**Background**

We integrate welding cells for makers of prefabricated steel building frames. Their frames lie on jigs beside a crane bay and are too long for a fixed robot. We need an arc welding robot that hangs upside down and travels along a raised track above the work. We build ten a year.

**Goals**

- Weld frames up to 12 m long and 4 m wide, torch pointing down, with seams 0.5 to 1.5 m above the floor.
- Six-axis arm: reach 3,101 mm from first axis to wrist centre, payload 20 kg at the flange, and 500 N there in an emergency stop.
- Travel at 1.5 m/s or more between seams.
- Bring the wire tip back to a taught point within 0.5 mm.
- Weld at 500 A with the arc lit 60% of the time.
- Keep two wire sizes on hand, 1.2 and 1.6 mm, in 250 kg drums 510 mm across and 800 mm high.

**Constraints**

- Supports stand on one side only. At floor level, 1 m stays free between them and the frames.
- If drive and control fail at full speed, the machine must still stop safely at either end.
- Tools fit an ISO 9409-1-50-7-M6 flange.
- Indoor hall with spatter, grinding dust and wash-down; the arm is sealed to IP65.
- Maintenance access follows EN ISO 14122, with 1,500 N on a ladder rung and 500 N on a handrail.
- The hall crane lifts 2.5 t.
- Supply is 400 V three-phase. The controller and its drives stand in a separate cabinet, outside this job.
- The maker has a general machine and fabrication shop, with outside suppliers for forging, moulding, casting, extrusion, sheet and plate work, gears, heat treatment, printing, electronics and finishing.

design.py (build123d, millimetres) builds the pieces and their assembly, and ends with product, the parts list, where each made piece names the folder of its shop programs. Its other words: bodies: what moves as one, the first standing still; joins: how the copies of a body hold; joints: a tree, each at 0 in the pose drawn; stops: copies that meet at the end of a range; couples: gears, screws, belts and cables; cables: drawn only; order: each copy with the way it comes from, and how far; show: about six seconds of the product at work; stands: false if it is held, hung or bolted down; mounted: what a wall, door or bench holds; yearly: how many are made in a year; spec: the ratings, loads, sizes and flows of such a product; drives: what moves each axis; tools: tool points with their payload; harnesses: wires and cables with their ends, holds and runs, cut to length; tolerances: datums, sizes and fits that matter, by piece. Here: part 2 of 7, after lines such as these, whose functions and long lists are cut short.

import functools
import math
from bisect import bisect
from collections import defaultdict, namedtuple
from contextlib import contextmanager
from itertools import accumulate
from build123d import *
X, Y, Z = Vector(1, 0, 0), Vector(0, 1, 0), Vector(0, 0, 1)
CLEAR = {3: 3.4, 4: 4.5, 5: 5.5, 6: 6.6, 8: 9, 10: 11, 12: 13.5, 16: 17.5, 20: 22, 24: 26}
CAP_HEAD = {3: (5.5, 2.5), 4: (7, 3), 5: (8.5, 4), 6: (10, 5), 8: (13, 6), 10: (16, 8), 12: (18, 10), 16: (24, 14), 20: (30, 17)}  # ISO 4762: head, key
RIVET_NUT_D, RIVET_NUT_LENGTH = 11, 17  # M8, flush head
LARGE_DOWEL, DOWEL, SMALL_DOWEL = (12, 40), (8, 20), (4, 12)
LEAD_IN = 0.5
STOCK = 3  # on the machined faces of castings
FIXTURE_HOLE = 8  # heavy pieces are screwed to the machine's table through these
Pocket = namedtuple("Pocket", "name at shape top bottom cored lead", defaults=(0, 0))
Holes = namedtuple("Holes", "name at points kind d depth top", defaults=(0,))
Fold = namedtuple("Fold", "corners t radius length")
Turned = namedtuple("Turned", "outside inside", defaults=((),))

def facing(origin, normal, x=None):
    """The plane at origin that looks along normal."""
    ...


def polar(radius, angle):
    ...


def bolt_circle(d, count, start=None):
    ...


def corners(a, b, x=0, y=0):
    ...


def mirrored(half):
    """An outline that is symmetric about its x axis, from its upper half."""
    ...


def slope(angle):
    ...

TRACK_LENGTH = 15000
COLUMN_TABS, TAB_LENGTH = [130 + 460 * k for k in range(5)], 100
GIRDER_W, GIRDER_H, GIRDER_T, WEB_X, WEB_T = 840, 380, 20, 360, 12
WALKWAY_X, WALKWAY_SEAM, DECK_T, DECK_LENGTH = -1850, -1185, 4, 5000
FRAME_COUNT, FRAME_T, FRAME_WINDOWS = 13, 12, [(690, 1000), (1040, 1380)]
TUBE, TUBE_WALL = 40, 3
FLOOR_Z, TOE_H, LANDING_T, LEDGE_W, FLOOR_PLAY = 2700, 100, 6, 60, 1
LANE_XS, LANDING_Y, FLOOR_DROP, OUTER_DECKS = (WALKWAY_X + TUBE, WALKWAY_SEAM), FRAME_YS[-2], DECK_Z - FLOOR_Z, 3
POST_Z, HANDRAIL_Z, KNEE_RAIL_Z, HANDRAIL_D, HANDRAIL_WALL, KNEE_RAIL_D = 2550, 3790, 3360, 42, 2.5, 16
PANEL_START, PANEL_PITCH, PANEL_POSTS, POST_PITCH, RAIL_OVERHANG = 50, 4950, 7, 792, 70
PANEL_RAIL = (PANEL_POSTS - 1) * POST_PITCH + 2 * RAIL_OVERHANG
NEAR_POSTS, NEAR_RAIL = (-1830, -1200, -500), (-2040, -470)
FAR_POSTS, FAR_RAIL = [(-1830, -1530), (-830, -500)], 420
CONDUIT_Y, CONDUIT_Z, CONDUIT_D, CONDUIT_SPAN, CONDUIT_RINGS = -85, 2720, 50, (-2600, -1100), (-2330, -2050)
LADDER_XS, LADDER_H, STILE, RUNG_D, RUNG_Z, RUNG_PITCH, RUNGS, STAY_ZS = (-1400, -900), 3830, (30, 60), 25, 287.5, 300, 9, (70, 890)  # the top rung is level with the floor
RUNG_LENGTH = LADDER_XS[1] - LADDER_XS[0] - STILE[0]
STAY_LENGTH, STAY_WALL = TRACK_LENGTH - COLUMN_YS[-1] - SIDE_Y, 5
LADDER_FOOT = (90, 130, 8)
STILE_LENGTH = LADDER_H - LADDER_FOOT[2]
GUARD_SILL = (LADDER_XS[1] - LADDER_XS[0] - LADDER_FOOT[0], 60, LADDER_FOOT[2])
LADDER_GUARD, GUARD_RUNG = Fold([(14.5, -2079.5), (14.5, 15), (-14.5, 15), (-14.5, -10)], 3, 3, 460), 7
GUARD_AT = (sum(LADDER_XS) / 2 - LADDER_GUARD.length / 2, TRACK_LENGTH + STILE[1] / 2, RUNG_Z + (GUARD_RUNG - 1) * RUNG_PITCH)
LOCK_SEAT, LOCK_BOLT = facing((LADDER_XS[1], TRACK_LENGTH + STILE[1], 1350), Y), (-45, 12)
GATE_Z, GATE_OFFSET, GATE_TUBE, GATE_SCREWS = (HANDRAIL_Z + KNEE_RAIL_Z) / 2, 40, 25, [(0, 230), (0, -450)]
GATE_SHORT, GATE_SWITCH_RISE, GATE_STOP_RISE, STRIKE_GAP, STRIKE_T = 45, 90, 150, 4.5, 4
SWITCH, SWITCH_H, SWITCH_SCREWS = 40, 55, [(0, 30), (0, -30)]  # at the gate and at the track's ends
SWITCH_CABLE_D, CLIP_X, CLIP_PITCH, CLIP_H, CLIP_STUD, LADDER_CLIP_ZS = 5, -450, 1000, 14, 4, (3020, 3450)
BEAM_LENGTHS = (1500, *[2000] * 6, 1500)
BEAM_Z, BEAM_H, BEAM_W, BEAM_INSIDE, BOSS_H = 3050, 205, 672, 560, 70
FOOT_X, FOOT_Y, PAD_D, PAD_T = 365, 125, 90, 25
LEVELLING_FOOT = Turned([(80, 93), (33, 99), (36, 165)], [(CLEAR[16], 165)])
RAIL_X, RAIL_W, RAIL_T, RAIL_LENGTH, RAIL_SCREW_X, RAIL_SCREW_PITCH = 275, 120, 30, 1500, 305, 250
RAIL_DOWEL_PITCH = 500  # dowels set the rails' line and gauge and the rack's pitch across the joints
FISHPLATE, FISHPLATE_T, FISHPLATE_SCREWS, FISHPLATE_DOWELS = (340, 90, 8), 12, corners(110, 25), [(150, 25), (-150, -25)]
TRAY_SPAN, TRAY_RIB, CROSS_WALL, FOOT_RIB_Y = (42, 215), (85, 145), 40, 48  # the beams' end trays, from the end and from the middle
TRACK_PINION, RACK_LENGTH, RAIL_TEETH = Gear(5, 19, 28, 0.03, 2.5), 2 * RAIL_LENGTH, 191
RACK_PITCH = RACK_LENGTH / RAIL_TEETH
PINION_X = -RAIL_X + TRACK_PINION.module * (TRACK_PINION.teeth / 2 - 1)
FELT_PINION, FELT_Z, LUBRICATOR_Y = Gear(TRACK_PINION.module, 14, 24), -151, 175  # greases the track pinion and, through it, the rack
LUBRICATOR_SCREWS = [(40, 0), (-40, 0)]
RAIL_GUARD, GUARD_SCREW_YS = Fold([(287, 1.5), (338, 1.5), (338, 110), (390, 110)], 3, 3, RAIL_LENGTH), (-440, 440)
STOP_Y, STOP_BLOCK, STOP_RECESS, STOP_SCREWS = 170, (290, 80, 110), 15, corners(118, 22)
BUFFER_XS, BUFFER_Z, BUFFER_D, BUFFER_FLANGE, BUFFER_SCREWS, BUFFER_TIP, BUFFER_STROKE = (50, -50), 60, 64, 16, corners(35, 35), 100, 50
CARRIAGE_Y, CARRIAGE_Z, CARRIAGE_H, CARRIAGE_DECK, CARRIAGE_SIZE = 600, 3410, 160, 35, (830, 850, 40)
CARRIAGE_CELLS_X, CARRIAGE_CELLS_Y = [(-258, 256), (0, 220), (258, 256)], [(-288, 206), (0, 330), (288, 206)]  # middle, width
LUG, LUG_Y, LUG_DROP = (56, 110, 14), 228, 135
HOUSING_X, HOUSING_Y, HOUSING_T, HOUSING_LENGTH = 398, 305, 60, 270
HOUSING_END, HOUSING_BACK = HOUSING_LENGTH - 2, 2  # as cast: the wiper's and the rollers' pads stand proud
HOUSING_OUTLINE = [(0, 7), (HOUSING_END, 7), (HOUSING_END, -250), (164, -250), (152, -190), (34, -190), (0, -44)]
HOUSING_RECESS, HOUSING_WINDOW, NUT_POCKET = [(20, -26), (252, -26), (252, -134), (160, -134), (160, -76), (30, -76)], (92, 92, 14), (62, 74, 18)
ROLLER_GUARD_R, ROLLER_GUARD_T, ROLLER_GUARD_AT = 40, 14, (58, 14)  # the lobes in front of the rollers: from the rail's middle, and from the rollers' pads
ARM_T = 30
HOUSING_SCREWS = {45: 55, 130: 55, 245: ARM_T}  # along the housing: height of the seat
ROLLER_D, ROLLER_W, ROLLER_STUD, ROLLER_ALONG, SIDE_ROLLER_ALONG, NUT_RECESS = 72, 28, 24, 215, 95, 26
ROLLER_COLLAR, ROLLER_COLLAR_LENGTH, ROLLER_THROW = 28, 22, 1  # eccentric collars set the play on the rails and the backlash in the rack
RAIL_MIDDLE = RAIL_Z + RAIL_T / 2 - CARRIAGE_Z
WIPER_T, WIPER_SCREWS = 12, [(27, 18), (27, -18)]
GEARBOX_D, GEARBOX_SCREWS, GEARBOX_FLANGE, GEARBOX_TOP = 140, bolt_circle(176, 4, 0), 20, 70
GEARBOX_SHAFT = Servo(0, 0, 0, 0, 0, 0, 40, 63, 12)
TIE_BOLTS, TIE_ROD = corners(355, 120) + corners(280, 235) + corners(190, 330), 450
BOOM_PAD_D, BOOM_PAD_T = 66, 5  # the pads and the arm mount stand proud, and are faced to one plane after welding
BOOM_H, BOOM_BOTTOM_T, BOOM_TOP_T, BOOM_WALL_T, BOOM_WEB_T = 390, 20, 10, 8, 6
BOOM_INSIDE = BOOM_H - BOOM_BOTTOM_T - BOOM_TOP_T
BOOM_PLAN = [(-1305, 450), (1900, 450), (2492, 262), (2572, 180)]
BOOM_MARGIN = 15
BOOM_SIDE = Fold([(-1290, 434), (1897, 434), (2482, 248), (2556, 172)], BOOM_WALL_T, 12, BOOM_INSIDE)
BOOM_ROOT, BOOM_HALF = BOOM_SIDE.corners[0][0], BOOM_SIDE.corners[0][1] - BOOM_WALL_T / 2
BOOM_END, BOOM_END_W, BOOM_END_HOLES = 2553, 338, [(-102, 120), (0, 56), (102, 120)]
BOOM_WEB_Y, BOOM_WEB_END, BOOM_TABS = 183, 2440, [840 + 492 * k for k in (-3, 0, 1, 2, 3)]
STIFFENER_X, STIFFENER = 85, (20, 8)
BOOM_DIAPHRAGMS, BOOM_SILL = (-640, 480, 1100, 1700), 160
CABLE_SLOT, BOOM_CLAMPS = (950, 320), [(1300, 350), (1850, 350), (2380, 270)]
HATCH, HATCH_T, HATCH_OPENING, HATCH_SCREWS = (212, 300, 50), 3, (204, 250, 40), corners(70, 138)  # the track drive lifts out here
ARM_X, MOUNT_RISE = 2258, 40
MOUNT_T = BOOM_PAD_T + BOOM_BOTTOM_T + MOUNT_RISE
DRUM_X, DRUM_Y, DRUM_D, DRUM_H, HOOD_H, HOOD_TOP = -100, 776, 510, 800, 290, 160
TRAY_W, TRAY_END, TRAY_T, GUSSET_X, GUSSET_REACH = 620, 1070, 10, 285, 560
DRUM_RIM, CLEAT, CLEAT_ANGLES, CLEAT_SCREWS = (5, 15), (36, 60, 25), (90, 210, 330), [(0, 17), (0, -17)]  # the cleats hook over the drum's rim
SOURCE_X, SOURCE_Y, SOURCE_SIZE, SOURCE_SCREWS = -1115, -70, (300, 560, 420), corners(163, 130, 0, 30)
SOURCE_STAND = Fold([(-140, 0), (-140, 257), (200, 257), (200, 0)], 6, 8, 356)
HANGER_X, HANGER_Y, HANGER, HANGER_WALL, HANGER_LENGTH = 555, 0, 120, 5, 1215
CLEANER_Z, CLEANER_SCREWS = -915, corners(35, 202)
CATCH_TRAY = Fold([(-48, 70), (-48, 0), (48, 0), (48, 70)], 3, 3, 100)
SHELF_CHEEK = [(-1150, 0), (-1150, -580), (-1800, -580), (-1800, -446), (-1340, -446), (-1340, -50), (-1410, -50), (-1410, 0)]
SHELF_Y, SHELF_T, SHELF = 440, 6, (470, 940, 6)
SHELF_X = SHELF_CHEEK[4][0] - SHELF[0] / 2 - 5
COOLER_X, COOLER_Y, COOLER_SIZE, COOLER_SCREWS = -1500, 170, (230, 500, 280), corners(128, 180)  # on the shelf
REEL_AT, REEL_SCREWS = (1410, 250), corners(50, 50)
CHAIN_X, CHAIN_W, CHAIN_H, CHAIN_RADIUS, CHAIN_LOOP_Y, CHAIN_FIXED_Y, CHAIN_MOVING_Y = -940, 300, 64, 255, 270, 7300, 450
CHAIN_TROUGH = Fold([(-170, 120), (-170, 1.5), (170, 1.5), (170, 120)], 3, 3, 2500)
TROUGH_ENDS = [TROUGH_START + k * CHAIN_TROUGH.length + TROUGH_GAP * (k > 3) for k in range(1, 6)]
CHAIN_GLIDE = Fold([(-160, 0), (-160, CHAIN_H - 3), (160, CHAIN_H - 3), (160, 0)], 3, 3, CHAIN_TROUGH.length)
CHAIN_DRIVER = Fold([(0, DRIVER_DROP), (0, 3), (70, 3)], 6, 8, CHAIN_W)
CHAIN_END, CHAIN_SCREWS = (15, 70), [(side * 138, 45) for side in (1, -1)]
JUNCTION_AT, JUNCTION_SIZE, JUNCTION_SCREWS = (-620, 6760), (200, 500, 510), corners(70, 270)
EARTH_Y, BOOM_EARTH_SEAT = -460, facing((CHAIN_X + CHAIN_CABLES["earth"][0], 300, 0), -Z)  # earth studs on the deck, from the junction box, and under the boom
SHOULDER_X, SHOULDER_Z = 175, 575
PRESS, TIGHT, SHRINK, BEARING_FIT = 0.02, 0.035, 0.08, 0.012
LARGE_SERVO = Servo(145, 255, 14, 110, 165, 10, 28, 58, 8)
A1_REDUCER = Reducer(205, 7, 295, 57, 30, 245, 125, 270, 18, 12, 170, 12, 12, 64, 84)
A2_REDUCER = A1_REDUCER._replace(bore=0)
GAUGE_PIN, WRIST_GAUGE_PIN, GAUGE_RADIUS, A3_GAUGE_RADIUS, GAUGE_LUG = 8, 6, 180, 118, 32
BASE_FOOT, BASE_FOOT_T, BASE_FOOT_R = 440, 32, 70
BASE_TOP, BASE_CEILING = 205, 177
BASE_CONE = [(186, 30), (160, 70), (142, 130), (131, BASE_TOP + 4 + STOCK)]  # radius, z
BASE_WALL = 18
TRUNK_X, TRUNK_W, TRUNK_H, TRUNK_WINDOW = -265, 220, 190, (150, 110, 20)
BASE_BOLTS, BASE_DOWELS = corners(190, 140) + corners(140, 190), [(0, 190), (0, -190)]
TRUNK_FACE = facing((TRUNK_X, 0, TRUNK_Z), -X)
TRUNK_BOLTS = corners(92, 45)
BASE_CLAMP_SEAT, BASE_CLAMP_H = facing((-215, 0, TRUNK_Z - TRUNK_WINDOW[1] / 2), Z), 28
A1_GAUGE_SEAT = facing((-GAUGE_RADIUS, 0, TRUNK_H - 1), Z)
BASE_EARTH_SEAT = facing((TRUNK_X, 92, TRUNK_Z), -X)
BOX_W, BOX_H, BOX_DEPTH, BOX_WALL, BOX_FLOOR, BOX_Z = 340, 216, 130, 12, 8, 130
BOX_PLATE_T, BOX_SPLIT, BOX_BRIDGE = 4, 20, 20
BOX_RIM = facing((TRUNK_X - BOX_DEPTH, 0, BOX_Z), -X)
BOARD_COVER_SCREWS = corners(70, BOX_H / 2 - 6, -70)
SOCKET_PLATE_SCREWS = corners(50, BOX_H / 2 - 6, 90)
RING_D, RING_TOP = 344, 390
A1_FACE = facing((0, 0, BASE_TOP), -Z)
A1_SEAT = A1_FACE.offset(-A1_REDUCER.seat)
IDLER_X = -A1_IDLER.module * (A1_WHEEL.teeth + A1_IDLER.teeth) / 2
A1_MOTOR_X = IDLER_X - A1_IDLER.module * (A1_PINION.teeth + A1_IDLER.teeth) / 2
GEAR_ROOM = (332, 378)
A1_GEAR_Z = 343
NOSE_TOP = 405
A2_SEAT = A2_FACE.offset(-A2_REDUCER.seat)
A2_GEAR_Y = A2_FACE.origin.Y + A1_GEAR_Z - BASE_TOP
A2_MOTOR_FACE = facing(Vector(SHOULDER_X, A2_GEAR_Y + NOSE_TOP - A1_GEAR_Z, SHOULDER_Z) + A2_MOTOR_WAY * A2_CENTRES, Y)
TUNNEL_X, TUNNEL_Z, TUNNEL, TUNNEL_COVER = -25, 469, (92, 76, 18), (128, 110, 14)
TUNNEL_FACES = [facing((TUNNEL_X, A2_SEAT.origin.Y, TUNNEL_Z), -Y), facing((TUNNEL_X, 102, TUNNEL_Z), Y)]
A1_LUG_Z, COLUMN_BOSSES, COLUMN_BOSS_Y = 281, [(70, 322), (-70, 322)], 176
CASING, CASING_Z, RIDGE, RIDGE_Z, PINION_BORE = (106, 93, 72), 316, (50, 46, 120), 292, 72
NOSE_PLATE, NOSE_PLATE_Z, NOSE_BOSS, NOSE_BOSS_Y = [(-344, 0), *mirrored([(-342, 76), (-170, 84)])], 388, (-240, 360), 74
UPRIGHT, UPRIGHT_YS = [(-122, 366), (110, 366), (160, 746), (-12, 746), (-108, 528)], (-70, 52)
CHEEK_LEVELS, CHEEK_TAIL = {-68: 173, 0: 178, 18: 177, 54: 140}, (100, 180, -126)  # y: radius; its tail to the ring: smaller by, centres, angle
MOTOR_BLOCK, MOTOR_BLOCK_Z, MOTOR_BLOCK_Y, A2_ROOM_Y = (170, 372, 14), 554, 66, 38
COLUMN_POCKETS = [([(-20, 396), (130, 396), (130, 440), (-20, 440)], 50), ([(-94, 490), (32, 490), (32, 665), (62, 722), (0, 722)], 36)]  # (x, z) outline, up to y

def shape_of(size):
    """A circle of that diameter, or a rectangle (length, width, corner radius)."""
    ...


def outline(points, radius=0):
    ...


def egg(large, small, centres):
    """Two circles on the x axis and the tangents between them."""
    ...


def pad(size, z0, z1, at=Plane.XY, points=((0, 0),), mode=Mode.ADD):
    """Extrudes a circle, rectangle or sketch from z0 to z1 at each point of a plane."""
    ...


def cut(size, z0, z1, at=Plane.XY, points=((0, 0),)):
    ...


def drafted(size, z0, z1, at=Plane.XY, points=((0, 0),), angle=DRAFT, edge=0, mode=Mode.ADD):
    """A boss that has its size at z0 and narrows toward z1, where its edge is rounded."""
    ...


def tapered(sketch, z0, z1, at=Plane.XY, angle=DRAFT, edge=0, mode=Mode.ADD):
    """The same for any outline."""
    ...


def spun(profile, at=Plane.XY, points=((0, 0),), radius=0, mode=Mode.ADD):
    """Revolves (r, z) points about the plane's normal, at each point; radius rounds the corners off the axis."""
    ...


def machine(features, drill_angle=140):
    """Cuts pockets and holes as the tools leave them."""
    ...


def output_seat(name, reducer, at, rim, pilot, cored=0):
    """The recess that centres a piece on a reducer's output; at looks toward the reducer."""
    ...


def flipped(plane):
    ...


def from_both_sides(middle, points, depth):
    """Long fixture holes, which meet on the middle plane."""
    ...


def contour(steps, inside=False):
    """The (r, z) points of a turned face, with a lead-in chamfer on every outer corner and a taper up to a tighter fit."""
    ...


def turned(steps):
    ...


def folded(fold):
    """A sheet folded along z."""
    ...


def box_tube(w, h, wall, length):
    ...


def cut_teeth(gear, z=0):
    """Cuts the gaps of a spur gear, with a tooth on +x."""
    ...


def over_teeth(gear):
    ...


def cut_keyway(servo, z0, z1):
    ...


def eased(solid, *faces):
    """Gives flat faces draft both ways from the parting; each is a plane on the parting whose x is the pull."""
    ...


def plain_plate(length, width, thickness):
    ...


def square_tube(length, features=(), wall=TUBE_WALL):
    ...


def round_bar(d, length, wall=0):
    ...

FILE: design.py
def floor_tray(inner_x, inner_h, t, length):
    """A floor with its top at 0, whose outer edge is folded up as the toe plate; the inner edge closes the step up to the inner deck."""
    x0, x1 = LANE_XS[0] + FLOOR_PLAY + t / 2, inner_x - FLOOR_PLAY - t / 2
    return Fold([(x0, TOE_H), (x0, -t / 2), (x1, -t / 2), (x1, inner_h)], t, 1.5 * t, length)


OUTER_DECK = floor_tray(LANE_XS[1], FLOOR_DROP - DECK_T - TUBE, DECK_T, (LANDING_Y - FRAME_T) / OUTER_DECKS)
LANDING = floor_tray(-GIRDER_W / 2, FLOOR_DROP - DECK_T, LANDING_T, TRACK_LENGTH - FRAME_T - LANDING_Y)


def make_outer_deck():
    return plain_fold(OUTER_DECK)


def make_landing():
    return plain_fold(LANDING)


INNER_DECK_X = (WALKWAY_SEAM - GIRDER_W / 2) / 2
DECK_HOLES = [(JUNCTION_AT[0] + x, JUNCTION_AT[1] + y) for x, y in (*JUNCTION_SCREWS, (0, EARTH_Y))] + [(CHAIN_X + x, CHAIN_FIXED_Y + y) for x, y in CHAIN_SCREWS]
INNER_DECK_CUTS = [Holes("cable clips", Plane.XY.offset(DECK_T), [(CLIP_X - INNER_DECK_X, y - DECK_LENGTH / 2) for y in range(CLIP_PITCH // 2, DECK_LENGTH, CLIP_PITCH)],
                         "tap", CLIP_STUD, DECK_T + 2)]


def make_inner_deck():
    with BuildPart() as part:
        pad((-GIRDER_W / 2 - WALKWAY_SEAM, DECK_LENGTH), 0, DECK_T)
        cut(CLEAR[8], 0, DECK_T, points=[(x - INNER_DECK_X, y - TRACK_LENGTH / 2) for x, y in DECK_HOLES])
        machine(INNER_DECK_CUTS)
    return part.part


def make_far_inner_deck():
    """Beside the landing only a strip for the cable clips is left"""
    width, length = -GIRDER_W / 2 - WALKWAY_SEAM, TRACK_LENGTH - LANDING_Y
    with BuildPart() as part:
        pad((width, DECK_LENGTH), 0, DECK_T)
        cut((width - LEDGE_W, length), 0, DECK_T, points=[(-LEDGE_W / 2, (DECK_LENGTH - length) / 2)])
        machine(INNER_DECK_CUTS)
    return part.part


POST_LENGTH = HANDRAIL_Z - 14 - POST_Z
POST_CUTS = [Holes("knee rail", facing((0, TUBE / 2, KNEE_RAIL_Z - POST_Z), Y), [(0, 0)], "drill", KNEE_RAIL_D + 0.1, TUBE + 1),
             Holes("handrail saddle", facing((0, TUBE / 2, HANDRAIL_Z - POST_Z), Y), [(0, 0)], "drill", HANDRAIL_D, TUBE + 1)]
NEAR_POST_CUTS = [*POST_CUTS, Holes("conduit clamp", facing((-TUBE / 2, 0, CONDUIT_Z - POST_Z), -X), [(0, 0)], "drill", RIVET_NUT_D, 8)]


def make_post():
    return square_tube(POST_LENGTH, POST_CUTS)


def make_near_post():
    return square_tube(POST_LENGTH, NEAR_POST_CUTS)


def make_handrail():
    return round_bar(HANDRAIL_D, PANEL_RAIL, HANDRAIL_WALL)


def make_near_handrail():
    return round_bar(HANDRAIL_D, NEAR_RAIL[1] - NEAR_RAIL[0], HANDRAIL_WALL)


def make_far_handrail():
    return round_bar(HANDRAIL_D, FAR_RAIL, HANDRAIL_WALL)


KNEE_RAIL = (PANEL_POSTS - 1) * POST_PITCH + TUBE
NEAR_KNEE_RAIL = NEAR_POSTS[-1] - NEAR_POSTS[0] + TUBE
FAR_KNEE_RAIL = FAR_RAIL - TUBE


def make_knee_rail():
    return round_bar(KNEE_RAIL_D, KNEE_RAIL)


def make_near_knee_rail():
    return round_bar(KNEE_RAIL_D, NEAR_KNEE_RAIL)


def make_far_knee_rail():
    return round_bar(KNEE_RAIL_D, FAR_KNEE_RAIL)


STILE_CUTS = [Holes("gate and switch", facing((0, -STILE[1] / 2, GATE_Z - LADDER_FOOT[2]), -Y), GATE_SCREWS + [(x, z + GATE_SWITCH_RISE) for x, z in SWITCH_SCREWS], "drill", RIVET_NUT_D, 8),
              Holes("cable clips", facing((0, -STILE[1] / 2, -LADDER_FOOT[2]), -Y), [(0, z) for z in LADDER_CLIP_ZS], "tap", CLIP_STUD, TUBE_WALL + 2),
              Holes("guard lock", facing((0, STILE[1] / 2, LOCK_SEAT.origin.Z - LADDER_FOOT[2]), Y), SWITCH_SCREWS, "drill", RIVET_NUT_D, 8)]


def make_ladder_stile():
    with BuildPart() as part:
        box_tube(*STILE, TUBE_WALL, STILE_LENGTH)
        machine(STILE_CUTS)
    return part.part


def make_ladder_foot():
    return plain_plate(*LADDER_FOOT)


def make_guard_sill():
    return plain_plate(*GUARD_SILL)


def make_ladder_rung():
    return round_bar(RUNG_D, RUNG_LENGTH, HANDRAIL_WALL)


def make_ladder_stay():
    return square_tube(STAY_LENGTH, wall=STAY_WALL)


def make_ladder_guard():
    x, d = LOCK_BOLT
    with BuildPart() as part:
        folded(LADDER_GUARD)
        cut(d + 2, 0, 30, facing((0, LOCK_SEAT.origin.Z - GUARD_AT[2], LOCK_SEAT.origin.X + x - GUARD_AT[0]), X))
    return part.part


def plain_fold(fold):
    with BuildPart() as part:
        folded(fold)
    return part.part


def make_chain_trough():
    with BuildPart() as part:
        folded(CHAIN_TROUGH)
        cut(CLEAR[8], 0, CHAIN_TROUGH.t, facing((0, 0, TROUGH_ENDS[2] - CHAIN_FIXED_Y), Y), CHAIN_SCREWS)
    return part.part


def make_chain_glide():
    return plain_fold(CHAIN_GLIDE)


# ---------------------------------------------------------------- track and carriage

LEVELLING_PAD_CUTS = [Holes("foot bolt", Plane.XY.offset(PAD_T), [(0, 0)], "tap", 16, PAD_T + 4)]


def make_levelling_pad():
    with BuildPart() as part:
        pad(PAD_D, 0, PAD_T)
        machine(LEVELLING_PAD_CUTS)
    return part.part


def turned_piece(steps, features=()):
    with BuildPart() as part:
        turned(steps)
        machine(features)
    return part.part


def parted_ring(ring):
    """Chamfered at the end that leads; the other is parted off square."""
    outside, inside = contour(ring.outside)[-2:], contour(ring.inside, True)[-2:]
    with BuildPart() as part:
        spun([(outside[0][0], 0), *outside, *inside[::-1], (inside[0][0], 0)])
    return part.part


LEVELLING_FOOT_CUTS = [Holes("pin spanner", facing(way * LEVELLING_FOOT.outside[0][0] / 2 + Z * 50, way), [(0, 0)], "drill", 10, 16) for way in (X, Y, -X, -Y)]


def make_levelling_foot():
    return turned_piece(LEVELLING_FOOT, LEVELLING_FOOT_CUTS)


def beam_feet(length):
    return corners(FOOT_X, length / 2 - FOOT_Y)


def along_rail(length, pitch=RAIL_SCREW_PITCH):
    return [pitch * (k + 0.5) - length / 2 for k in range(length // pitch)]


@functools.cache
def beam_skin(length):
    """A ladder of two side walls and five cross walls, with ribbed end trays and four ribbed foot bosses."""
    top, inner, outer_tray = BEAM_H + STOCK, length / 2 - TRAY_SPAN[1] - CROSS_WALL, BEAM_INSIDE / 2 - TRAY_RIB[1]
    with BuildPart() as rib:
        loft([Pos(BEAM_W / 2 - 16 + reach / 2, 0, z) * shape_of((reach, t)) for z, reach, t in ((0, 80, 22), (BOSS_H - 4, 75, 18), (180, 14, 12))], ruled=True)
    with BuildPart() as skin:
        drafted((BEAM_W, length - 4, 12), 0, top)
        drafted(130, 0, BOSS_H, points=beam_feet(length), angle=4, edge=6)
        add([Pos(0, y + side * FOOT_RIB_Y) * Rot(0, 0, 180 * (x < 0)) * rib.part for x, y in beam_feet(length) for side in (1, -1)])
        drafted((BEAM_INSIDE, inner - 12, 30), top, 0, points=[(0, side * (inner + 12) / 2) for side in (1, -1)], mode=Mode.SUBTRACT)
        for x, width in ((0, 2 * TRAY_RIB[0]), (TRAY_RIB[1] + outer_tray / 2, outer_tray)):
            drafted((width, TRAY_SPAN[1] - TRAY_SPAN[0], 30), top, 25, points=set(corners(x, (length - sum(TRAY_SPAN)) / 2)), edge=12, mode=Mode.SUBTRACT)
    return skin.part


def beam_cuts(length):
    top, stop, last = Plane.XY.offset(BEAM_H), facing((0, STOP_Y - length / 2, BEAM_H), Z), length == BEAM_LENGTHS[0]
    joined = lambda points: [(x, y - math.copysign(length / 2, y)) for x, y in points if y < 0 or not last]
    stop_seat = [Pocket("stop block recess", stop, (STOP_BLOCK[0] + 30, STOP_BLOCK[1] + 0.2, 11), 0, -STOP_RECESS),
                 Holes("stop block screws", stop.offset(-STOP_RECESS), STOP_SCREWS, "tap", 20, 45)]
    return [Pocket("rail face", top, (BEAM_W + 30, length + 30, 42), STOCK + 1, 0), *stop_seat * last,
            Holes("rail screws", top, [(side * RAIL_SCREW_X, side * y) for side in (1, -1) for y in along_rail(length)], "tap", 16, 34),
            Holes("rail dowels", top, [(side * RAIL_SCREW_X, side * y) for side in (1, -1) for y in along_rail(length, RAIL_DOWEL_PITCH)], "ream", LARGE_DOWEL[0], LARGE_DOWEL[1] / 2),
            Holes("fishplate screws", top, joined(FISHPLATE_SCREWS), "tap", 10, 22),
            Holes("fishplate dowels", top, joined(FISHPLATE_DOWELS), "ream", LARGE_DOWEL[0], LARGE_DOWEL[1] - FISHPLATE_T),
            Holes("levelling feet", Plane.XY.offset(BOSS_H), beam_feet(length), "tap", 36, BOSS_H + 4)]


def track_beam(length):
    with BuildPart() as part:
        add(beam_skin(length))
        machine(beam_cuts(length))
    return part.part


def make_track_beam():
    return track_beam(BEAM_LENGTHS[1])


def make_track_end_beam():
    return track_beam(BEAM_LENGTHS[0])


FISHPLATE_CUTS = [Holes("dowels", Plane.XY.offset(FISHPLATE_T), FISHPLATE_DOWELS, "ream", LARGE_DOWEL[0], FISHPLATE_T + 1)]


def make_fishplate():
    with BuildPart() as part:
        pad(FISHPLATE, 0, FISHPLATE_T)
        cut(CLEAR[10], 0, FISHPLATE_T, points=FISHPLATE_SCREWS)
        machine(FISHPLATE_CUTS)
    return part.part


RAIL_TOP = facing((RAIL_SCREW_X - RAIL_X, 0, RAIL_T), Z)


def rail_cuts(length):
    return [Holes("rail screws", RAIL_TOP, [(0, y) for y in along_rail(length)], "drill", CLEAR[16], RAIL_T + 1, 0.5),
            Holes("dowels", RAIL_TOP, [(0, y) for y in along_rail(length, RAIL_DOWEL_PITCH)], "ream", LARGE_DOWEL[0], RAIL_T + 1, 0.5),
            Holes("guard screws", RAIL_TOP, [(0, middle + y) for middle in along_rail(length, RAIL_GUARD.length) for y in GUARD_SCREW_YS], "tap", 8, 13, 0.5)]


RAIL_CUTS, RACK_CUTS = rail_cuts(RAIL_LENGTH), rail_cuts(RACK_LENGTH)


def flat_rail(length, cuts):
    with BuildPart() as part:
        pad((RAIL_W, length), 0, RAIL_T, points=[(RAIL_W / 2, 0)])
        machine(cuts)
    return part.part


def make_plain_rail():
    return flat_rail(RAIL_LENGTH, RAIL_CUTS)


def make_toothed_rail():
    module = TRACK_PINION.module
    half = lambda depth: RACK_PITCH / 4 + TRACK_PINION.backlash * module / 2 + (module - depth) * slope(20)
    with BuildPart() as part:
        add(flat_rail(RACK_LENGTH, RACK_CUTS))
        cut(outline(mirrored([(x, half(x)) for x in (-1, 2.25 * module)])), 0, RAIL_T, points=[(0, (k - RAIL_TEETH / 2) * RACK_PITCH) for k in range(RAIL_TEETH + 1)])
    return part.part


def make_rail_guard():
    with BuildPart() as part:
        folded(RAIL_GUARD)
        cut(CAP_HEAD[16][0] + 3, -RAIL_GUARD.t, 0, Plane.XZ, [(RAIL_SCREW_X, RAIL_LENGTH / 2 + y) for y in along_rail(RAIL_LENGTH)])  # the rail's screws bear on the rail itself
        cut(CLEAR[8], -RAIL_GUARD.t, 0, Plane.XZ, [(RAIL_SCREW_X, RAIL_LENGTH / 2 + y) for y in GUARD_SCREW_YS])
    return part.part


BUFFER_SEATS = [facing((x, STOP_BLOCK[1] / 2, BUFFER_Z), Y) for x in BUFFER_XS]
LIMIT_SEAT = facing((0, 0, STOP_BLOCK[2]), Z, -Y)
STOP_BLOCK_CUTS = [*(f for seat in BUFFER_SEATS for f in (Pocket("buffer bore", seat, BUFFER_D + 0.4, 0, -STOP_BLOCK[1] / 2 - 1), Holes("buffer screws", seat, BUFFER_SCREWS, "tap", 10, 18),
                                                          Pocket("buffer bore", flipped(seat.offset(-STOP_BLOCK[1])), BUFFER_D + 0.4, 0, -STOP_BLOCK[1] / 2))),
                   Holes("beam screws", Plane.XY.offset(STOP_BLOCK[2]), STOP_SCREWS, "drill", CLEAR[20], STOP_BLOCK[2] + 1),
                   Holes("switch screws", LIMIT_SEAT, SWITCH_SCREWS, "tap", 8, 13)]


def make_stop_block():
    with BuildPart() as part:
        pad(STOP_BLOCK[:2], 0, STOP_BLOCK[2])
        machine(STOP_BLOCK_CUTS)
    return part.part


@functools.cache
def carriage_skin():
    outer, tip, ceiling = HOUSING_X + HOUSING_T, HOUSING_Y + HOUSING_LENGTH, CARRIAGE_H - CARRIAGE_DECK
    arm = {0: [(230, HOUSING_Y), (outer, HOUSING_Y), (outer, tip), (360, tip)],
           ARM_T + 5: [(233, HOUSING_Y + 2), (outer - 2, HOUSING_Y + 2), (outer - 2, tip - 2), (362, tip - 2)],
           CARRIAGE_H - 8: [(270, HOUSING_Y + 20), (400, HOUSING_Y + 20), (400, 400), (306, 400)]}
    hollow = {0: [(262, 322), (402, 322), (402, 535), (375, 535)], ceiling - 10: [(284, 334), (388, 334), (388, 412), (324, 412)]}
    with BuildPart() as skin:
        drafted(CARRIAGE_SIZE, 0, CARRIAGE_H + STOCK, angle=3)
        for i, j in corners(1, 1):
            for levels, mode in ((arm, Mode.ADD), (hollow, Mode.SUBTRACT)):
                loft([Pos(0, 0, z) * outline([(i * x, j * y) for x, y in points]) for z, points in levels.items()], ruled=True, mode=mode)
        for x, width in CARRIAGE_CELLS_X:
            for y, length in CARRIAGE_CELLS_Y:
                drafted((width, length, 20), 0, ceiling, points=[(x, y)], angle=2, edge=6, mode=Mode.SUBTRACT)
        drafted(GEARBOX_D - 2 * STOCK, CARRIAGE_H + 5, ceiling - 1, points=[(PINION_X, 0)], mode=Mode.SUBTRACT)
        for seat, points in CARRIAGE_SCREWS:
            drafted((64, 44, 21), CARRIAGE_H + 5, seat + STOCK, points=[(x + math.copysign(10, x), y) for x, y in points], mode=Mode.SUBTRACT)
        drafted(LUG, ceiling, -LUG_DROP, points=corners(BUFFER_XS[0], LUG_Y), edge=4)
    return skin.part


CARRIAGE_SCREWS = [(seat, corners(HOUSING_X + HOUSING_T / 2 + 4, HOUSING_Y + along)) for along, seat in HOUSING_SCREWS.items()]
GEARBOX_SEAT = facing((PINION_X, 0, CARRIAGE_H), Z)
LUBRICATOR_SEAT = facing((PINION_X, LUBRICATOR_Y, 0), -Z)
CARRIAGE_FIXTURE = [Holes("fixture", facing((0, 0, 0), -Z), corners(366, 556) + corners(440, 392) + corners(440, 490), "drill", FIXTURE_HOLE, 90),
                    Holes("fixture", Plane.XY.offset(CARRIAGE_H + STOCK), corners(60, 330) + corners(170, 130), "drill", FIXTURE_HOLE, CARRIAGE_DECK + 5)]
CARRIAGE_CUTS = [
    Pocket("boom face", Plane.XY.offset(CARRIAGE_H), (CARRIAGE_SIZE[0] + 20, CARRIAGE_SIZE[1] + 20, 42), STOCK + 1, 0),
    Pocket("gearbox bore", GEARBOX_SEAT, GEARBOX_D, 0, -CARRIAGE_DECK - 1, GEARBOX_D - 9, LEAD_IN),
    Holes("gearbox screws", GEARBOX_SEAT, GEARBOX_SCREWS, "tap", 12, 24),
    Holes("lubricator screws", LUBRICATOR_SEAT, LUBRICATOR_SCREWS, "tap", 6, 13),
    Holes("tie bolts", Plane.XY.offset(CARRIAGE_H), TIE_BOLTS, "tap", 20, CARRIAGE_DECK + 5),
    *(f for seat, points in CARRIAGE_SCREWS for f in (Holes("screw seat", Plane.XY.offset(seat), points, "flat", 32, 0, STOCK + 1),
                                                      Holes("roller housing screws", Plane.XY.offset(seat), points, "drill", CLEAR[16], seat + 1))),
    *(Pocket("roller housing seat", facing((x, y, STOCK), -Z), (HOUSING_T + 44, HOUSING_LENGTH + 44, 26), STOCK + 1, 0) for x, y in corners(HOUSING_X + HOUSING_T / 2 + 20, HOUSING_Y + HOUSING_LENGTH / 2)),
]


def make_carriage():
    with BuildPart() as part:
        add(carriage_skin())
        machine(CARRIAGE_FIXTURE + CARRIAGE_CUTS)
    return part.part


def roller_seats(hand):
    """Where the upper, lower and side roller bear on a housing; hand is 1 for a right one, -1 for a left one."""
    return [*(facing((hand * ROLLER_ALONG, RAIL_MIDDLE + way * (RAIL_T + ROLLER_D) / 2, 0), -Z) for way in (1, -1)),
            facing((hand * SIDE_ROLLER_ALONG, RAIL_MIDDLE - RAIL_T / 2, RAIL_X + RAIL_W + ROLLER_D / 2 - HOUSING_X), Y)]


def wiper_seat(hand):
    return facing((hand * HOUSING_LENGTH, RAIL_MIDDLE, 0), X * hand, Z)


ROLLER_GRIPS = (HOUSING_T - NUT_RECESS, HOUSING_T - NUT_RECESS, 31)

@functools.cache
def roller_housing_skin(hand):
    upper, lower, side = roller_seats(hand)
    studs, (aside, behind), half = [(seat.origin.X, seat.origin.Y) for seat in (upper, lower)], ROLLER_GUARD_AT, ROLLER_GUARD_T / 2
    with BuildPart() as guards:
        spun([(0, -half), (ROLLER_GUARD_R, 2.5 - half), (ROLLER_GUARD_R, half - 2.5), (0, half)], Plane.YZ.offset(hand * (HOUSING_END - half)),
             [(RAIL_MIDDLE + way * aside, behind) for way in (1, -1)], 2)
        split(bisect_by=Plane.XY.offset(HOUSING_BACK), keep=Keep.BOTTOM)
    with BuildPart() as skin:
        tapered(outline([(hand * x, y) for x, y in HOUSING_OUTLINE], 18), HOUSING_BACK, HOUSING_T, edge=8)
        tapered(outline([(hand * x, y) for x, y in HOUSING_RECESS], 12), HOUSING_T, HOUSING_T - 12, angle=5, edge=3, mode=Mode.SUBTRACT)
        drafted(NUT_POCKET, HOUSING_T, ROLLER_GRIPS[0] + 2, points=studs, angle=3, edge=3, mode=Mode.SUBTRACT)
        drafted(HOUSING_WINDOW, HOUSING_T, 0, points=[(side.origin.X, side.origin.Y + 2 + HOUSING_WINDOW[1] / 2)], mode=Mode.SUBTRACT)
        drafted(52, HOUSING_BACK, -2, points=studs, angle=10)
        drafted((20, 60, 4), HOUSING_BACK, 42, points=[(hand * (HOUSING_LENGTH + STOCK - 10), RAIL_MIDDLE)])
        add(guards.part)
    return skin.part


def roller_housing_fixture(hand):
    return [Holes("fixture", Plane.XY.offset(HOUSING_T), [(hand * x, y) for x, y in ((18, -13), (88, -13), (188, -13), (ROLLER_ALONG, -144), (136, -170), (54, -170))], "drill", FIXTURE_HOLE, HOUSING_T + 1)]


def roller_housing_cuts(hand):
    upper, lower, side = roller_seats(hand)
    return [Pocket("carriage face", facing((hand * HOUSING_LENGTH / 2, STOCK, HOUSING_T / 2), Y), (HOUSING_LENGTH + 70, 100, 42), STOCK + 3, 0),
            Holes("carriage screws", facing((0, STOCK, HOUSING_T / 2 + 4), Y), [(hand * along, 0) for along in HOUSING_SCREWS], "tap", 16, 32),
            *(f for seat in (upper, lower) for f in (Pocket("roller pad", seat, 56, STOCK, 0),
                                                     Pocket("roller collar", seat.shift_origin(seat.origin + X * ROLLER_THROW), ROLLER_COLLAR, 0, -ROLLER_GRIPS[0] - STOCK),
                                                     Pocket("nut seat", flipped(seat.offset(-ROLLER_GRIPS[0])), 48, STOCK, 0, ROLLER_COLLAR - 2 * ROLLER_THROW))),
            Pocket("side roller seat", facing((side.origin.X, side.origin.Y + 20, 0), -Z), (96, 40, 11), 0, -HOUSING_T - 0.5, 26),
            Pocket("wiper pad", wiper_seat(hand).shift_origin(wiper_seat(hand).origin + Z * 22), (90, 110, 42), STOCK + 1, 0),
            Holes("wiper screws", wiper_seat(hand), WIPER_SCREWS, "tap", 6, 11),
            Holes("side roller nut seat", flipped(side.offset(-ROLLER_GRIPS[2])), [(0, 0)], "flat", 46, 0, 5),
            Pocket("side roller collar", facing(side.origin + (ROLLER_THROW, -ROLLER_GRIPS[2], 0), -Y), ROLLER_COLLAR, 0, -ROLLER_GRIPS[2] - 1)]


def roller_housing(hand):
    with BuildPart() as part:
        add(roller_housing_skin(hand))
        machine(roller_housing_fixture(hand) + roller_housing_cuts(hand))
    return part.part


def make_right_roller_housing():
    return roller_housing(1)


def make_left_roller_housing():
    return roller_housing(-1)


def spur_gear(blank, gear, keyed=None):
    with BuildPart() as part:
        turned(blank)
        cut_teeth(gear)
        if keyed:
            cut_keyway(keyed, 0, blank.outside[-1][1])
    return part.part


def gear_blank(gear, bore, hub=0, length=0, fit=PRESS):
    return Turned([(over_teeth(gear), gear.width)] + [(hub, length)] * bool(hub), [(bore - fit, length or gear.width)])


TRACK_PINION_BLANK = gear_blank(TRACK_PINION, GEARBOX_SHAFT.shaft, 68, 56, 2 * TIGHT)


def make_track_pinion():
    return spur_gear(TRACK_PINION_BLANK, TRACK_PINION, GEARBOX_SHAFT)


# ---------------------------------------------------------------- boom

ARM_MOUNT = (BASE_FOOT + 10, BASE_FOOT + 10, BASE_FOOT_R)
BOOM_BOTTOM_CUTS = [Holes("reel screws", facing((*REEL_AT, BOOM_BOTTOM_T), Z), REEL_SCREWS, "tap", 8, BOOM_BOTTOM_T + 3),
                    Holes("cable clamps", Plane.XY.offset(BOOM_BOTTOM_T), BOOM_CLAMPS, "tap", 8, BOOM_BOTTOM_T + 3),
                    Holes("earth stud", BOOM_EARTH_SEAT, [(0, 0)], "tap", 8, BOOM_BOTTOM_T + 3)]


def make_boom_bottom():
    with BuildPart() as part:
        pad(outline(mirrored([(x + BOOM_MARGIN * (x > 2000), y + BOOM_MARGIN) for x, y in BOOM_PLAN]), 30), 0, BOOM_BOTTOM_T)
        cut(CLEAR[20], 0, BOOM_BOTTOM_T, points=TIE_BOLTS)
        cut(ARM_MOUNT, 0, BOOM_BOTTOM_T, points=[(ARM_X, 0)])
        cut((270, 230, 60), 0, BOOM_BOTTOM_T, points=[(PINION_X + 20, 0)])  # track drive
        cut((280, 280, 40), 0, BOOM_BOTTOM_T, points=[(CHAIN_X, 20)])  # cables from the chain
        cut((260, 160, 50), 0, BOOM_BOTTOM_T, points=[CABLE_SLOT])
        machine(BOOM_BOTTOM_CUTS)
    return part.part


BOOM_TOP_CUTS = [Holes("hatch screws", facing((PINION_X, 0, BOOM_TOP_T), Z), HATCH_SCREWS, "tap", 8, BOOM_TOP_T + 3)]


def make_drive_hatch():
    with BuildPart() as part:
        pad(HATCH, 0, HATCH_T)
        cut(CLEAR[8], 0, HATCH_T, points=HATCH_SCREWS)
    return part.part


def make_boom_top():
    with BuildPart() as part:
        pad(outline(mirrored(BOOM_PLAN), 20), 0, BOOM_TOP_T)
        cut(CLEAR[20], 0, BOOM_TOP_T, points=TIE_BOLTS)
        cut((TAB_LENGTH + 4, BOOM_WEB_T + 4), 0, BOOM_TOP_T, points=[(x, side * BOOM_WEB_Y) for x in BOOM_TABS for side in (1, -1)])
        cut(140, 0, BOOM_TOP_T, points=[(SOURCE_X, SOURCE_Y + 30)])  # welding source's cables
        cut(HATCH_OPENING, 0, BOOM_TOP_T, points=[(PINION_X, 0)])
        machine(BOOM_TOP_CUTS)
    return part.part


def make_boom_side():
    with BuildPart() as part:
        folded(BOOM_SIDE)
        cut((220, 280, 12), -BOOM_HALF - 20, -BOOM_HALF + 10, Plane.XZ, [(BOOM_ROOT + 150, BOOM_INSIDE / 2)])
    return part.part


def make_boom_end():
    with BuildPart() as part:
        pad((BOOM_END_W, BOOM_INSIDE), 0, BOOM_WALL_T)
        for z, d in BOOM_END_HOLES:
            cut(d, 0, BOOM_WALL_T, points=[(0, z)])
    return part.part


def make_boom_root():
    with BuildPart() as part:
        pad((2 * BOOM_HALF, BOOM_INSIDE), 0, BOOM_WALL_T)
        cut((300, 260, 40), 0, BOOM_WALL_T)  # hand hole
    return part.part


def make_boom_web():
    """Halved into the diaphragms; its tabs show in the top plate."""
    start, step = BOOM_ROOT + BOOM_WALL_T, ARM_X - BASE_FOOT / 2 - 30
    with BuildPart() as part:
        pad(outline([(start, 0), (step, 0), (step, MOUNT_RISE), (BOOM_WEB_END, MOUNT_RISE), (BOOM_WEB_END, BOOM_INSIDE), (start, BOOM_INSIDE)]), 0, BOOM_WEB_T)
        pad((TAB_LENGTH, 2 * BOOM_TOP_T - 4), 0, BOOM_WEB_T, points=[(x, BOOM_INSIDE) for x in BOOM_TABS])
        cut((BOOM_WEB_T + 1, BOOM_INSIDE + 1), 0, BOOM_WEB_T, points=[(x, 0) for x in BOOM_DIAPHRAGMS])
        cut((300, 200, 80), 0, BOOM_WEB_T, points=[(x, BOOM_INSIDE / 2) for x in (-1000, 790, 1400)])
    return part.part


def make_boom_diaphragm():
    with BuildPart() as part:
        pad((2 * BOOM_HALF, BOOM_INSIDE), 0, BOOM_WEB_T)
        chamfer(part.edges().filter_by(Axis.Z), 15)
        cut((BOOM_WEB_T + 1, BOOM_INSIDE + 1), 0, BOOM_WEB_T, points=[(side * BOOM_WEB_Y, BOOM_INSIDE / 2) for side in (1, -1)])
        cut((260, 160, 40), 0, BOOM_WEB_T, points=[(0, BOOM_SILL + 80 - BOOM_BOTTOM_T - BOOM_INSIDE / 2)])
    return part.part


UNDERSIDE, WELD_STOCK = facing((0, 0, 0), -Z), 5
ARM_MOUNT_CUTS = [Pocket("base face", UNDERSIDE, (BASE_FOOT + 40, BASE_FOOT + 40, 42), WELD_STOCK + 1, 0),
                  Holes("base bolts", UNDERSIDE, BASE_BOLTS, "tap", 20, 45), Holes("base dowels", UNDERSIDE, BASE_DOWELS, "ream", LARGE_DOWEL[0], LARGE_DOWEL[1] / 2)]
ARM_MOUNT_FIXTURE = [Holes("fixture", UNDERSIDE, bolt_circle(370, 6, 0), "drill", d, depth, WELD_STOCK) for d, depth in ((14, 30), (FIXTURE_HOLE, MOUNT_T + 1))]
BOOM_PAD_CUTS = [Pocket("carriage face", UNDERSIDE, (BOOM_PAD_D + 24, BOOM_PAD_D + 20, 42), WELD_STOCK + 1, 0)]


def arm_mount_blank():
    with BuildPart() as part:
        pad(ARM_MOUNT, -WELD_STOCK, MOUNT_T)
    return part.part


def make_arm_mount():
    """The thick plate let into the boom's tip that the arm hangs from; it closes the base's mouth"""
    with BuildPart() as part:
        add(arm_mount_blank())
        machine(ARM_MOUNT_FIXTURE, drill_angle=118)
        machine(ARM_MOUNT_CUTS)
    return part.part


def boom_pad(stock=0):
    with BuildPart() as part:
        pad(BOOM_PAD_D, -stock, BOOM_PAD_T)
        cut(CLEAR[20], -stock, BOOM_PAD_T)
    return part.part


def make_boom_pad():
    return boom_pad()


def make_boom_stiffener():
    return plain_plate(*STIFFENER, BOOM_INSIDE)


TIE_TUBE_D, TIE_TUBE_WALL = 40, 8


def make_tie_tube():
    return round_bar(TIE_TUBE_D, BOOM_INSIDE, TIE_TUBE_WALL)


CLEAT_SEATS = [Plane(Pos(0, DRUM_Y) * Rot(0, 0, angle) * Pos((DRUM_D + CLEAT[0]) / 2 + 0.5, 0)) for angle in CLEAT_ANGLES]
DRUM_TRAY_CUTS = [Holes("cleat screws", Plane(Rot(0, 0, -90) * seat.offset(TRAY_T).location), CLEAT_SCREWS, "tap", 10, TRAY_T + 3) for seat in CLEAT_SEATS]
DRUM_CLEAT_CUTS = [Pocket("rebate", facing((DRUM_RIM[0] - CLEAT[0] / 2 - 15, 0, 0), -Z), (30, CLEAT[1] + 30, 11), 0, -DRUM_RIM[1]),
                   Holes("tray screws", Plane.XY.offset(CLEAT[2]), CLEAT_SCREWS, "drill", CLEAR[10], CLEAT[2] + 1)]


def make_drum_tray():
    root = BOOM_PLAN[0][1] + BOOM_MARGIN
    with BuildPart() as part:
        pad(outline(mirrored([(root, TRAY_W / 2), (TRAY_END - 60, TRAY_W / 2), (TRAY_END, TRAY_W / 2 - 130)])), 0, TRAY_T)
        machine(DRUM_TRAY_CUTS)
    return part.part


def make_tray_gusset():
    with BuildPart() as part:
        pad(outline([(0, 0), (GUSSET_REACH, 0), (GUSSET_REACH, 12), (20, BOOM_INSIDE - 10), (0, BOOM_INSIDE - 10)]), 0, TRAY_T)
        cut(outline([(35, 30), (GUSSET_REACH - 100, 30), (35, BOOM_INSIDE - 65)], 8), 0, TRAY_T)
    return part.part


def make_drum_cleat():
    with BuildPart() as part:
        pad(CLEAT[:2], 0, CLEAT[2])
        machine(DRUM_CLEAT_CUTS)
    return part.part


SOURCE_STAND_CUTS = [Holes("source screws", facing((0, SOURCE_STAND.corners[1][1] + SOURCE_STAND.t / 2, SOURCE_STAND.length / 2), Y), [(y, x) for x, y in SOURCE_SCREWS], "drill", CLEAR[8], SOURCE_STAND.t + 1)]


def make_source_stand():
    with BuildPart() as part:
        folded(SOURCE_STAND)
        machine(SOURCE_STAND_CUTS)
    return part.part


CLEANER_POST_CUTS = [Holes("cleaner screws", facing((HANGER / 2, 0, HANGER_LENGTH + CLEANER_Z), X), CLEANER_SCREWS, "drill", RIVET_NUT_D, HANGER_WALL + 5)]


def make_cleaner_post():
    with BuildPart() as part:
        box_tube(HANGER, HANGER, HANGER_WALL, HANGER_LENGTH)
        machine(CLEANER_POST_CUTS)
    return part.part


def make_catch_tray():
    return plain_fold(CATCH_TRAY)


def make_shelf_cheek():
    with BuildPart() as part:
        pad(outline(SHELF_CHEEK, 4), 0, SHELF_T)
    return part.part


def make_shelf():
    with BuildPart() as part:
        pad(SHELF, 0, SHELF_T)
        cut(CLEAR[8], 0, SHELF_T, points=[(COOLER_X - SHELF_X + x, COOLER_Y + y) for x, y in COOLER_SCREWS])
    return part.part


def make_chain_driver():
    with BuildPart() as part:
        folded(CHAIN_DRIVER)
        cut(CLEAR[8], -CHAIN_DRIVER.t, 0, Plane.XZ, [(y, CHAIN_W / 2 + x) for x, y in CHAIN_SCREWS])
    return part.part


# ---------------------------------------------------------------- arm castings: the skin, the room inside it, and what is machined


@functools.cache
def base_skin():
    with BuildPart() as skin:
        with BuildSketch(Plane.XZ):
            with BuildLine():
                Spline(*BASE_CONE)
                Polyline(BASE_CONE[-1], (0, BASE_CONE[-1][1]), (0, BASE_CONE[0][1]), BASE_CONE[0])
            make_face()
        revolve(axis=Axis.Z)
        drafted((BASE_FOOT, BASE_FOOT, BASE_FOOT_R), -STOCK, BASE_FOOT_T + 2, edge=5)
        length = -TRUNK_X + STOCK + 2.5 - 60
        drafted((length, TRUNK_W + 8, 12), -STOCK, TRUNK_H, points=[(-60 - length / 2, 0)], angle=1.1, edge=5)
    return skin.part


@functools.cache
def base_room():
    with BuildPart() as room:
        spun([(0, -STOCK), (155, -STOCK), (150, 40), (126, 120), (131 - BASE_WALL + 3, BASE_CEILING - 12), (104, BASE_CEILING - 2), (0, BASE_CEILING - 2)])
        pad(TRUNK_WINDOW, -190, 12, TRUNK_FACE)
        pad(A1_REDUCER.bore + 6, BASE_CEILING - 10, BASE_TOP + 10)
    return room.part


BASE_FIXTURE = [Holes("fixture", Plane.XY.offset(BASE_CONE[-1][1]), bolt_circle(110, 4), "drill", FIXTURE_HOLE, 40),
                Holes("fixture", Plane.XY.offset(BASE_FOOT_T + 2), corners(60, 204), "drill", FIXTURE_HOLE, 40)]
BASE_CUTS = [
    Pocket("mounting face", facing((-25, 0, 0), -Z), (BASE_FOOT + 90, BASE_FOOT + 40, 42), STOCK + 1, 0),
    Holes("locating dowels", UNDERSIDE, BASE_DOWELS, "ream", LARGE_DOWEL[0], LARGE_DOWEL[1] / 2 + 2),
    Holes("A1 screw seats", facing((0, 0, BASE_CEILING), -Z), bolt_circle(A1_REDUCER.output_circle, A1_REDUCER.output_count), "flat", 22, 0, 4),
    *output_seat("A1", A1_REDUCER, flipped(A1_FACE), 280, 4, A1_REDUCER.bore),
    Holes("A1 screws", flipped(A1_FACE), bolt_circle(A1_REDUCER.output_circle, A1_REDUCER.output_count), "drill", CLEAR[12], 32),
    Holes("mounting bolt seats", Plane.XY.offset(BASE_FOOT_T), BASE_BOLTS, "flat", 36, 0, 4),
    Holes("mounting bolts", Plane.XY.offset(BASE_FOOT_T), BASE_BOLTS, "drill", CLEAR[20], BASE_FOOT_T + 1),
    Holes("cable clamp thread", UNDERSIDE, [(BASE_CLAMP_SEAT.origin.X, 0)], "tap", 16, BASE_CLAMP_SEAT.origin.Z + 6),
    Pocket("gauge face", A1_GAUGE_SEAT, 40, 3, 0),
    Holes("gauge post", A1_GAUGE_SEAT, [(0, 0)], "tap", 12, 20),
    Pocket("connector box face", TRUNK_FACE, (TRUNK_W + 50, TRUNK_H + 70, 42), STOCK + 4, 0),
    Holes("connector box screws", TRUNK_FACE, TRUNK_BOLTS, "tap", 8, 18),
    Holes("earth stud", BASE_EARTH_SEAT, [(0, 0)], "tap", 8, 16),
]


def make_base():
    with BuildPart() as part:
        add(base_skin())
        add(base_room(), mode=Mode.SUBTRACT)
        machine(BASE_FIXTURE + BASE_CUTS)
    return part.part


@functools.cache
def connector_box_skin():
    with BuildPart() as skin:
        drafted((BOX_W, BOX_H, 16), STOCK, -BOX_DEPTH - STOCK, BOX_RIM, edge=8)
        drafted((BOX_W - 2 * BOX_WALL, BOX_H - 2 * BOX_WALL, 12), STOCK, BOX_FLOOR + 2 - BOX_DEPTH, BOX_RIM, angle=2, edge=5, mode=Mode.SUBTRACT)
        pad((BOX_WALL, BOX_H - BOX_WALL), -BOX_BRIDGE, STOCK, BOX_RIM, [(BOX_SPLIT, 0)])  # closes the seam between the two plates
    return skin.part


CONNECTOR_BOX_CUTS = [
    Pocket("rim", BOX_RIM, (BOX_W + 40, BOX_H + 40, 42), STOCK + 1, 0),
    Holes("cover screws", BOX_RIM, BOARD_COVER_SCREWS + SOCKET_PLATE_SCREWS, "tap", 5, 12),
    Holes("screw seats", TRUNK_FACE.offset(BOX_FLOOR), TRUNK_BOLTS, "flat", 16, 0, 3),
    Pocket("back", flipped(BOX_RIM.offset(-BOX_DEPTH)), (BOX_W + 40, BOX_H + 40, 42), STOCK + 1, 0),
    Pocket("cable window", flipped(TRUNK_FACE), TRUNK_WINDOW, 0, -BOX_FLOOR - 3),
    Pocket("earth stud way", flipped(BASE_EARTH_SEAT), 26, 0, -BOX_FLOOR - 3),
    Holes("base screws", flipped(TRUNK_FACE), TRUNK_BOLTS, "drill", CLEAR[8], BOX_FLOOR + 1),
]


def make_connector_box():
    with BuildPart() as part:
        add(connector_box_skin())
        machine(CONNECTOR_BOX_CUTS)
    return part.part


SHOULDER = facing((SHOULDER_X, 0, SHOULDER_Z), -Y)
TUNNEL_MIDDLE = facing((TUNNEL_X, 0, TUNNEL_Z), -Y)


def nose_tier(plan, z, edge):
    """A part of the nose, from z to the motor's face."""
    top = NOSE_TOP + STOCK + 2
    with BuildPart() as tier:
        pad(plan, z, top)
        fillet(tier.edges().group_by(Axis.Z)[0], edge)
    return eased(tier.part, facing((IDLER_X, 0, z + 0.5), -Z, Y), facing((IDLER_X, 0, top), Z, Y))


@functools.cache
def rotating_column_skin():
    seat, cheek, (smaller, centres, angle) = A1_SEAT.origin.Z, -A2_SEAT.origin.Y, CHEEK_TAIL
    with BuildPart() as ring:
        spun([(0, seat - 8), (156, seat - 8), (RING_D / 2, seat + 22), (RING_D / 2, RING_TOP - 26), (146, RING_TOP - 5), (0, RING_TOP)], radius=2)
    with BuildPart() as skin:
        add(eased(ring.part, facing((0, 0, seat - 5.5), -Z, Y)))
        add(nose_tier(Pos(IDLER_X + CASING[2], 0) * Rot(0, 0, 180) * egg(*CASING), CASING_Z, 14))
        add(nose_tier(Pos(A1_MOTOR_X + RIDGE[2], 0) * Rot(0, 0, 180) * egg(*RIDGE), RIDGE_Z, 20))
        add(nose_tier(outline(NOSE_PLATE, 10), NOSE_PLATE_Z, 4))
        loft([SHOULDER.offset(-y) * Rot(0, 0, angle) * egg(r, r - smaller, centres) for y, r in CHEEK_LEVELS.items()], ruled=True)
        for y in UPRIGHT_YS:
            tapered(outline(UPRIGHT, 16), 0, -y, Plane.XZ, edge=6)
        drafted(MOTOR_BLOCK, 0, -MOTOR_BLOCK_Y, Plane.XZ, [(A2_MOTOR_FACE.origin.X, MOTOR_BLOCK_Z)], edge=4)
        drafted((LARGE_SERVO.square + 8, LARGE_SERVO.square + 8, 14), -8, STOCK, A2_MOTOR_FACE, angle=5)
        drafted(A2_REDUCER.flange + 22, 10, cheek + STOCK, SHOULDER, angle=6)
        drafted(45, 0, cheek + STOCK, SHOULDER, [(-GAUGE_RADIUS, 0)], angle=3)
        drafted((GAUGE_LUG + 4, GAUGE_LUG + 4, 6), 140, GAUGE_RADIUS + GAUGE_LUG / 2, Plane.XZ, [(0, A1_LUG_Z)], edge=3)
        for side in (1, -1):
            drafted((36, 36, 6), side * 135, side * COLUMN_BOSS_Y, Plane.XZ, COLUMN_BOSSES, angle=3, edge=2)
            drafted(36, side * 30, side * NOSE_BOSS_Y, Plane.XZ, [NOSE_BOSS], angle=3, edge=2)
        for face in TUNNEL_FACES:
            drafted((TUNNEL_COVER[0] + 8, TUNNEL_COVER[1] + 22, 18), -abs(face.origin.Y), STOCK, face, [(0, 7 * face.z_dir.Y)])
    return skin.part


@functools.cache
def rotating_column_room():
    seat, bore = A1_SEAT.origin.Z, A2_REDUCER.pilot / 2 - STOCK
    with BuildPart() as room:
        pad(A1_REDUCER.pilot - 2 * STOCK, seat - 12, GEAR_ROOM[1] - 6)
        pad(egg(81, 80, -IDLER_X), *GEAR_ROOM, points=[(IDLER_X, 0)])
        pad(PINION_BORE, RIDGE_Z + 18, NOSE_TOP + 12, points=[(A1_MOTOR_X, 0)])
        pad(A1_REDUCER.bore + 2, GEAR_ROOM[1] - 10, TUNNEL_Z - 20)
        pad(TUNNEL, -112, 84, TUNNEL_MIDDLE)
        spun([(0, -A2_ROOM_Y), (bore - 10, -A2_ROOM_Y), (bore, -A2_GEAR_Y), (bore, 84), (0, 84)], SHOULDER)
        pad(PINION_BORE, A1_GEAR_Z - NOSE_TOP - 6, 12, A2_MOTOR_FACE)
        for points, y in COLUMN_POCKETS:
            pad(outline(points, 12), -y, 38, Plane.XZ)
    return room.part


IDLER_FACE, IDLER_SCREWS, IDLER_SHOULDER, IDLER_FLOOR = facing((IDLER_X, 0, NOSE_TOP), Z), [(0, 22), (0, -22)], 32, GEAR_ROOM[0] - 2
# Seat and length of the way to the oil, for the arm as it hangs. A1 is filled at its reducer, and the pinion's pocket is bled
OIL_PLUGS = {"A1 bleed": (facing((A1_MOTOR_X, 0, RIDGE_Z + 2.5), -Z), 22), "A1 drain": (facing((IDLER_X - 14, 45, NOSE_TOP), Z), 30),
             **{f"A2 {name}": (facing((SHOULDER_X + 45, max(CHEEK_LEVELS) - 2, SHOULDER_Z + z), Y), 20) for name, z in (("filler", -88), ("drain", 88))}}
ROTATING_COLUMN_FIXTURE = from_both_sides(Plane.XY.offset(324), corners(*polar(A1_REDUCER.circle / 2, 70)), 68)
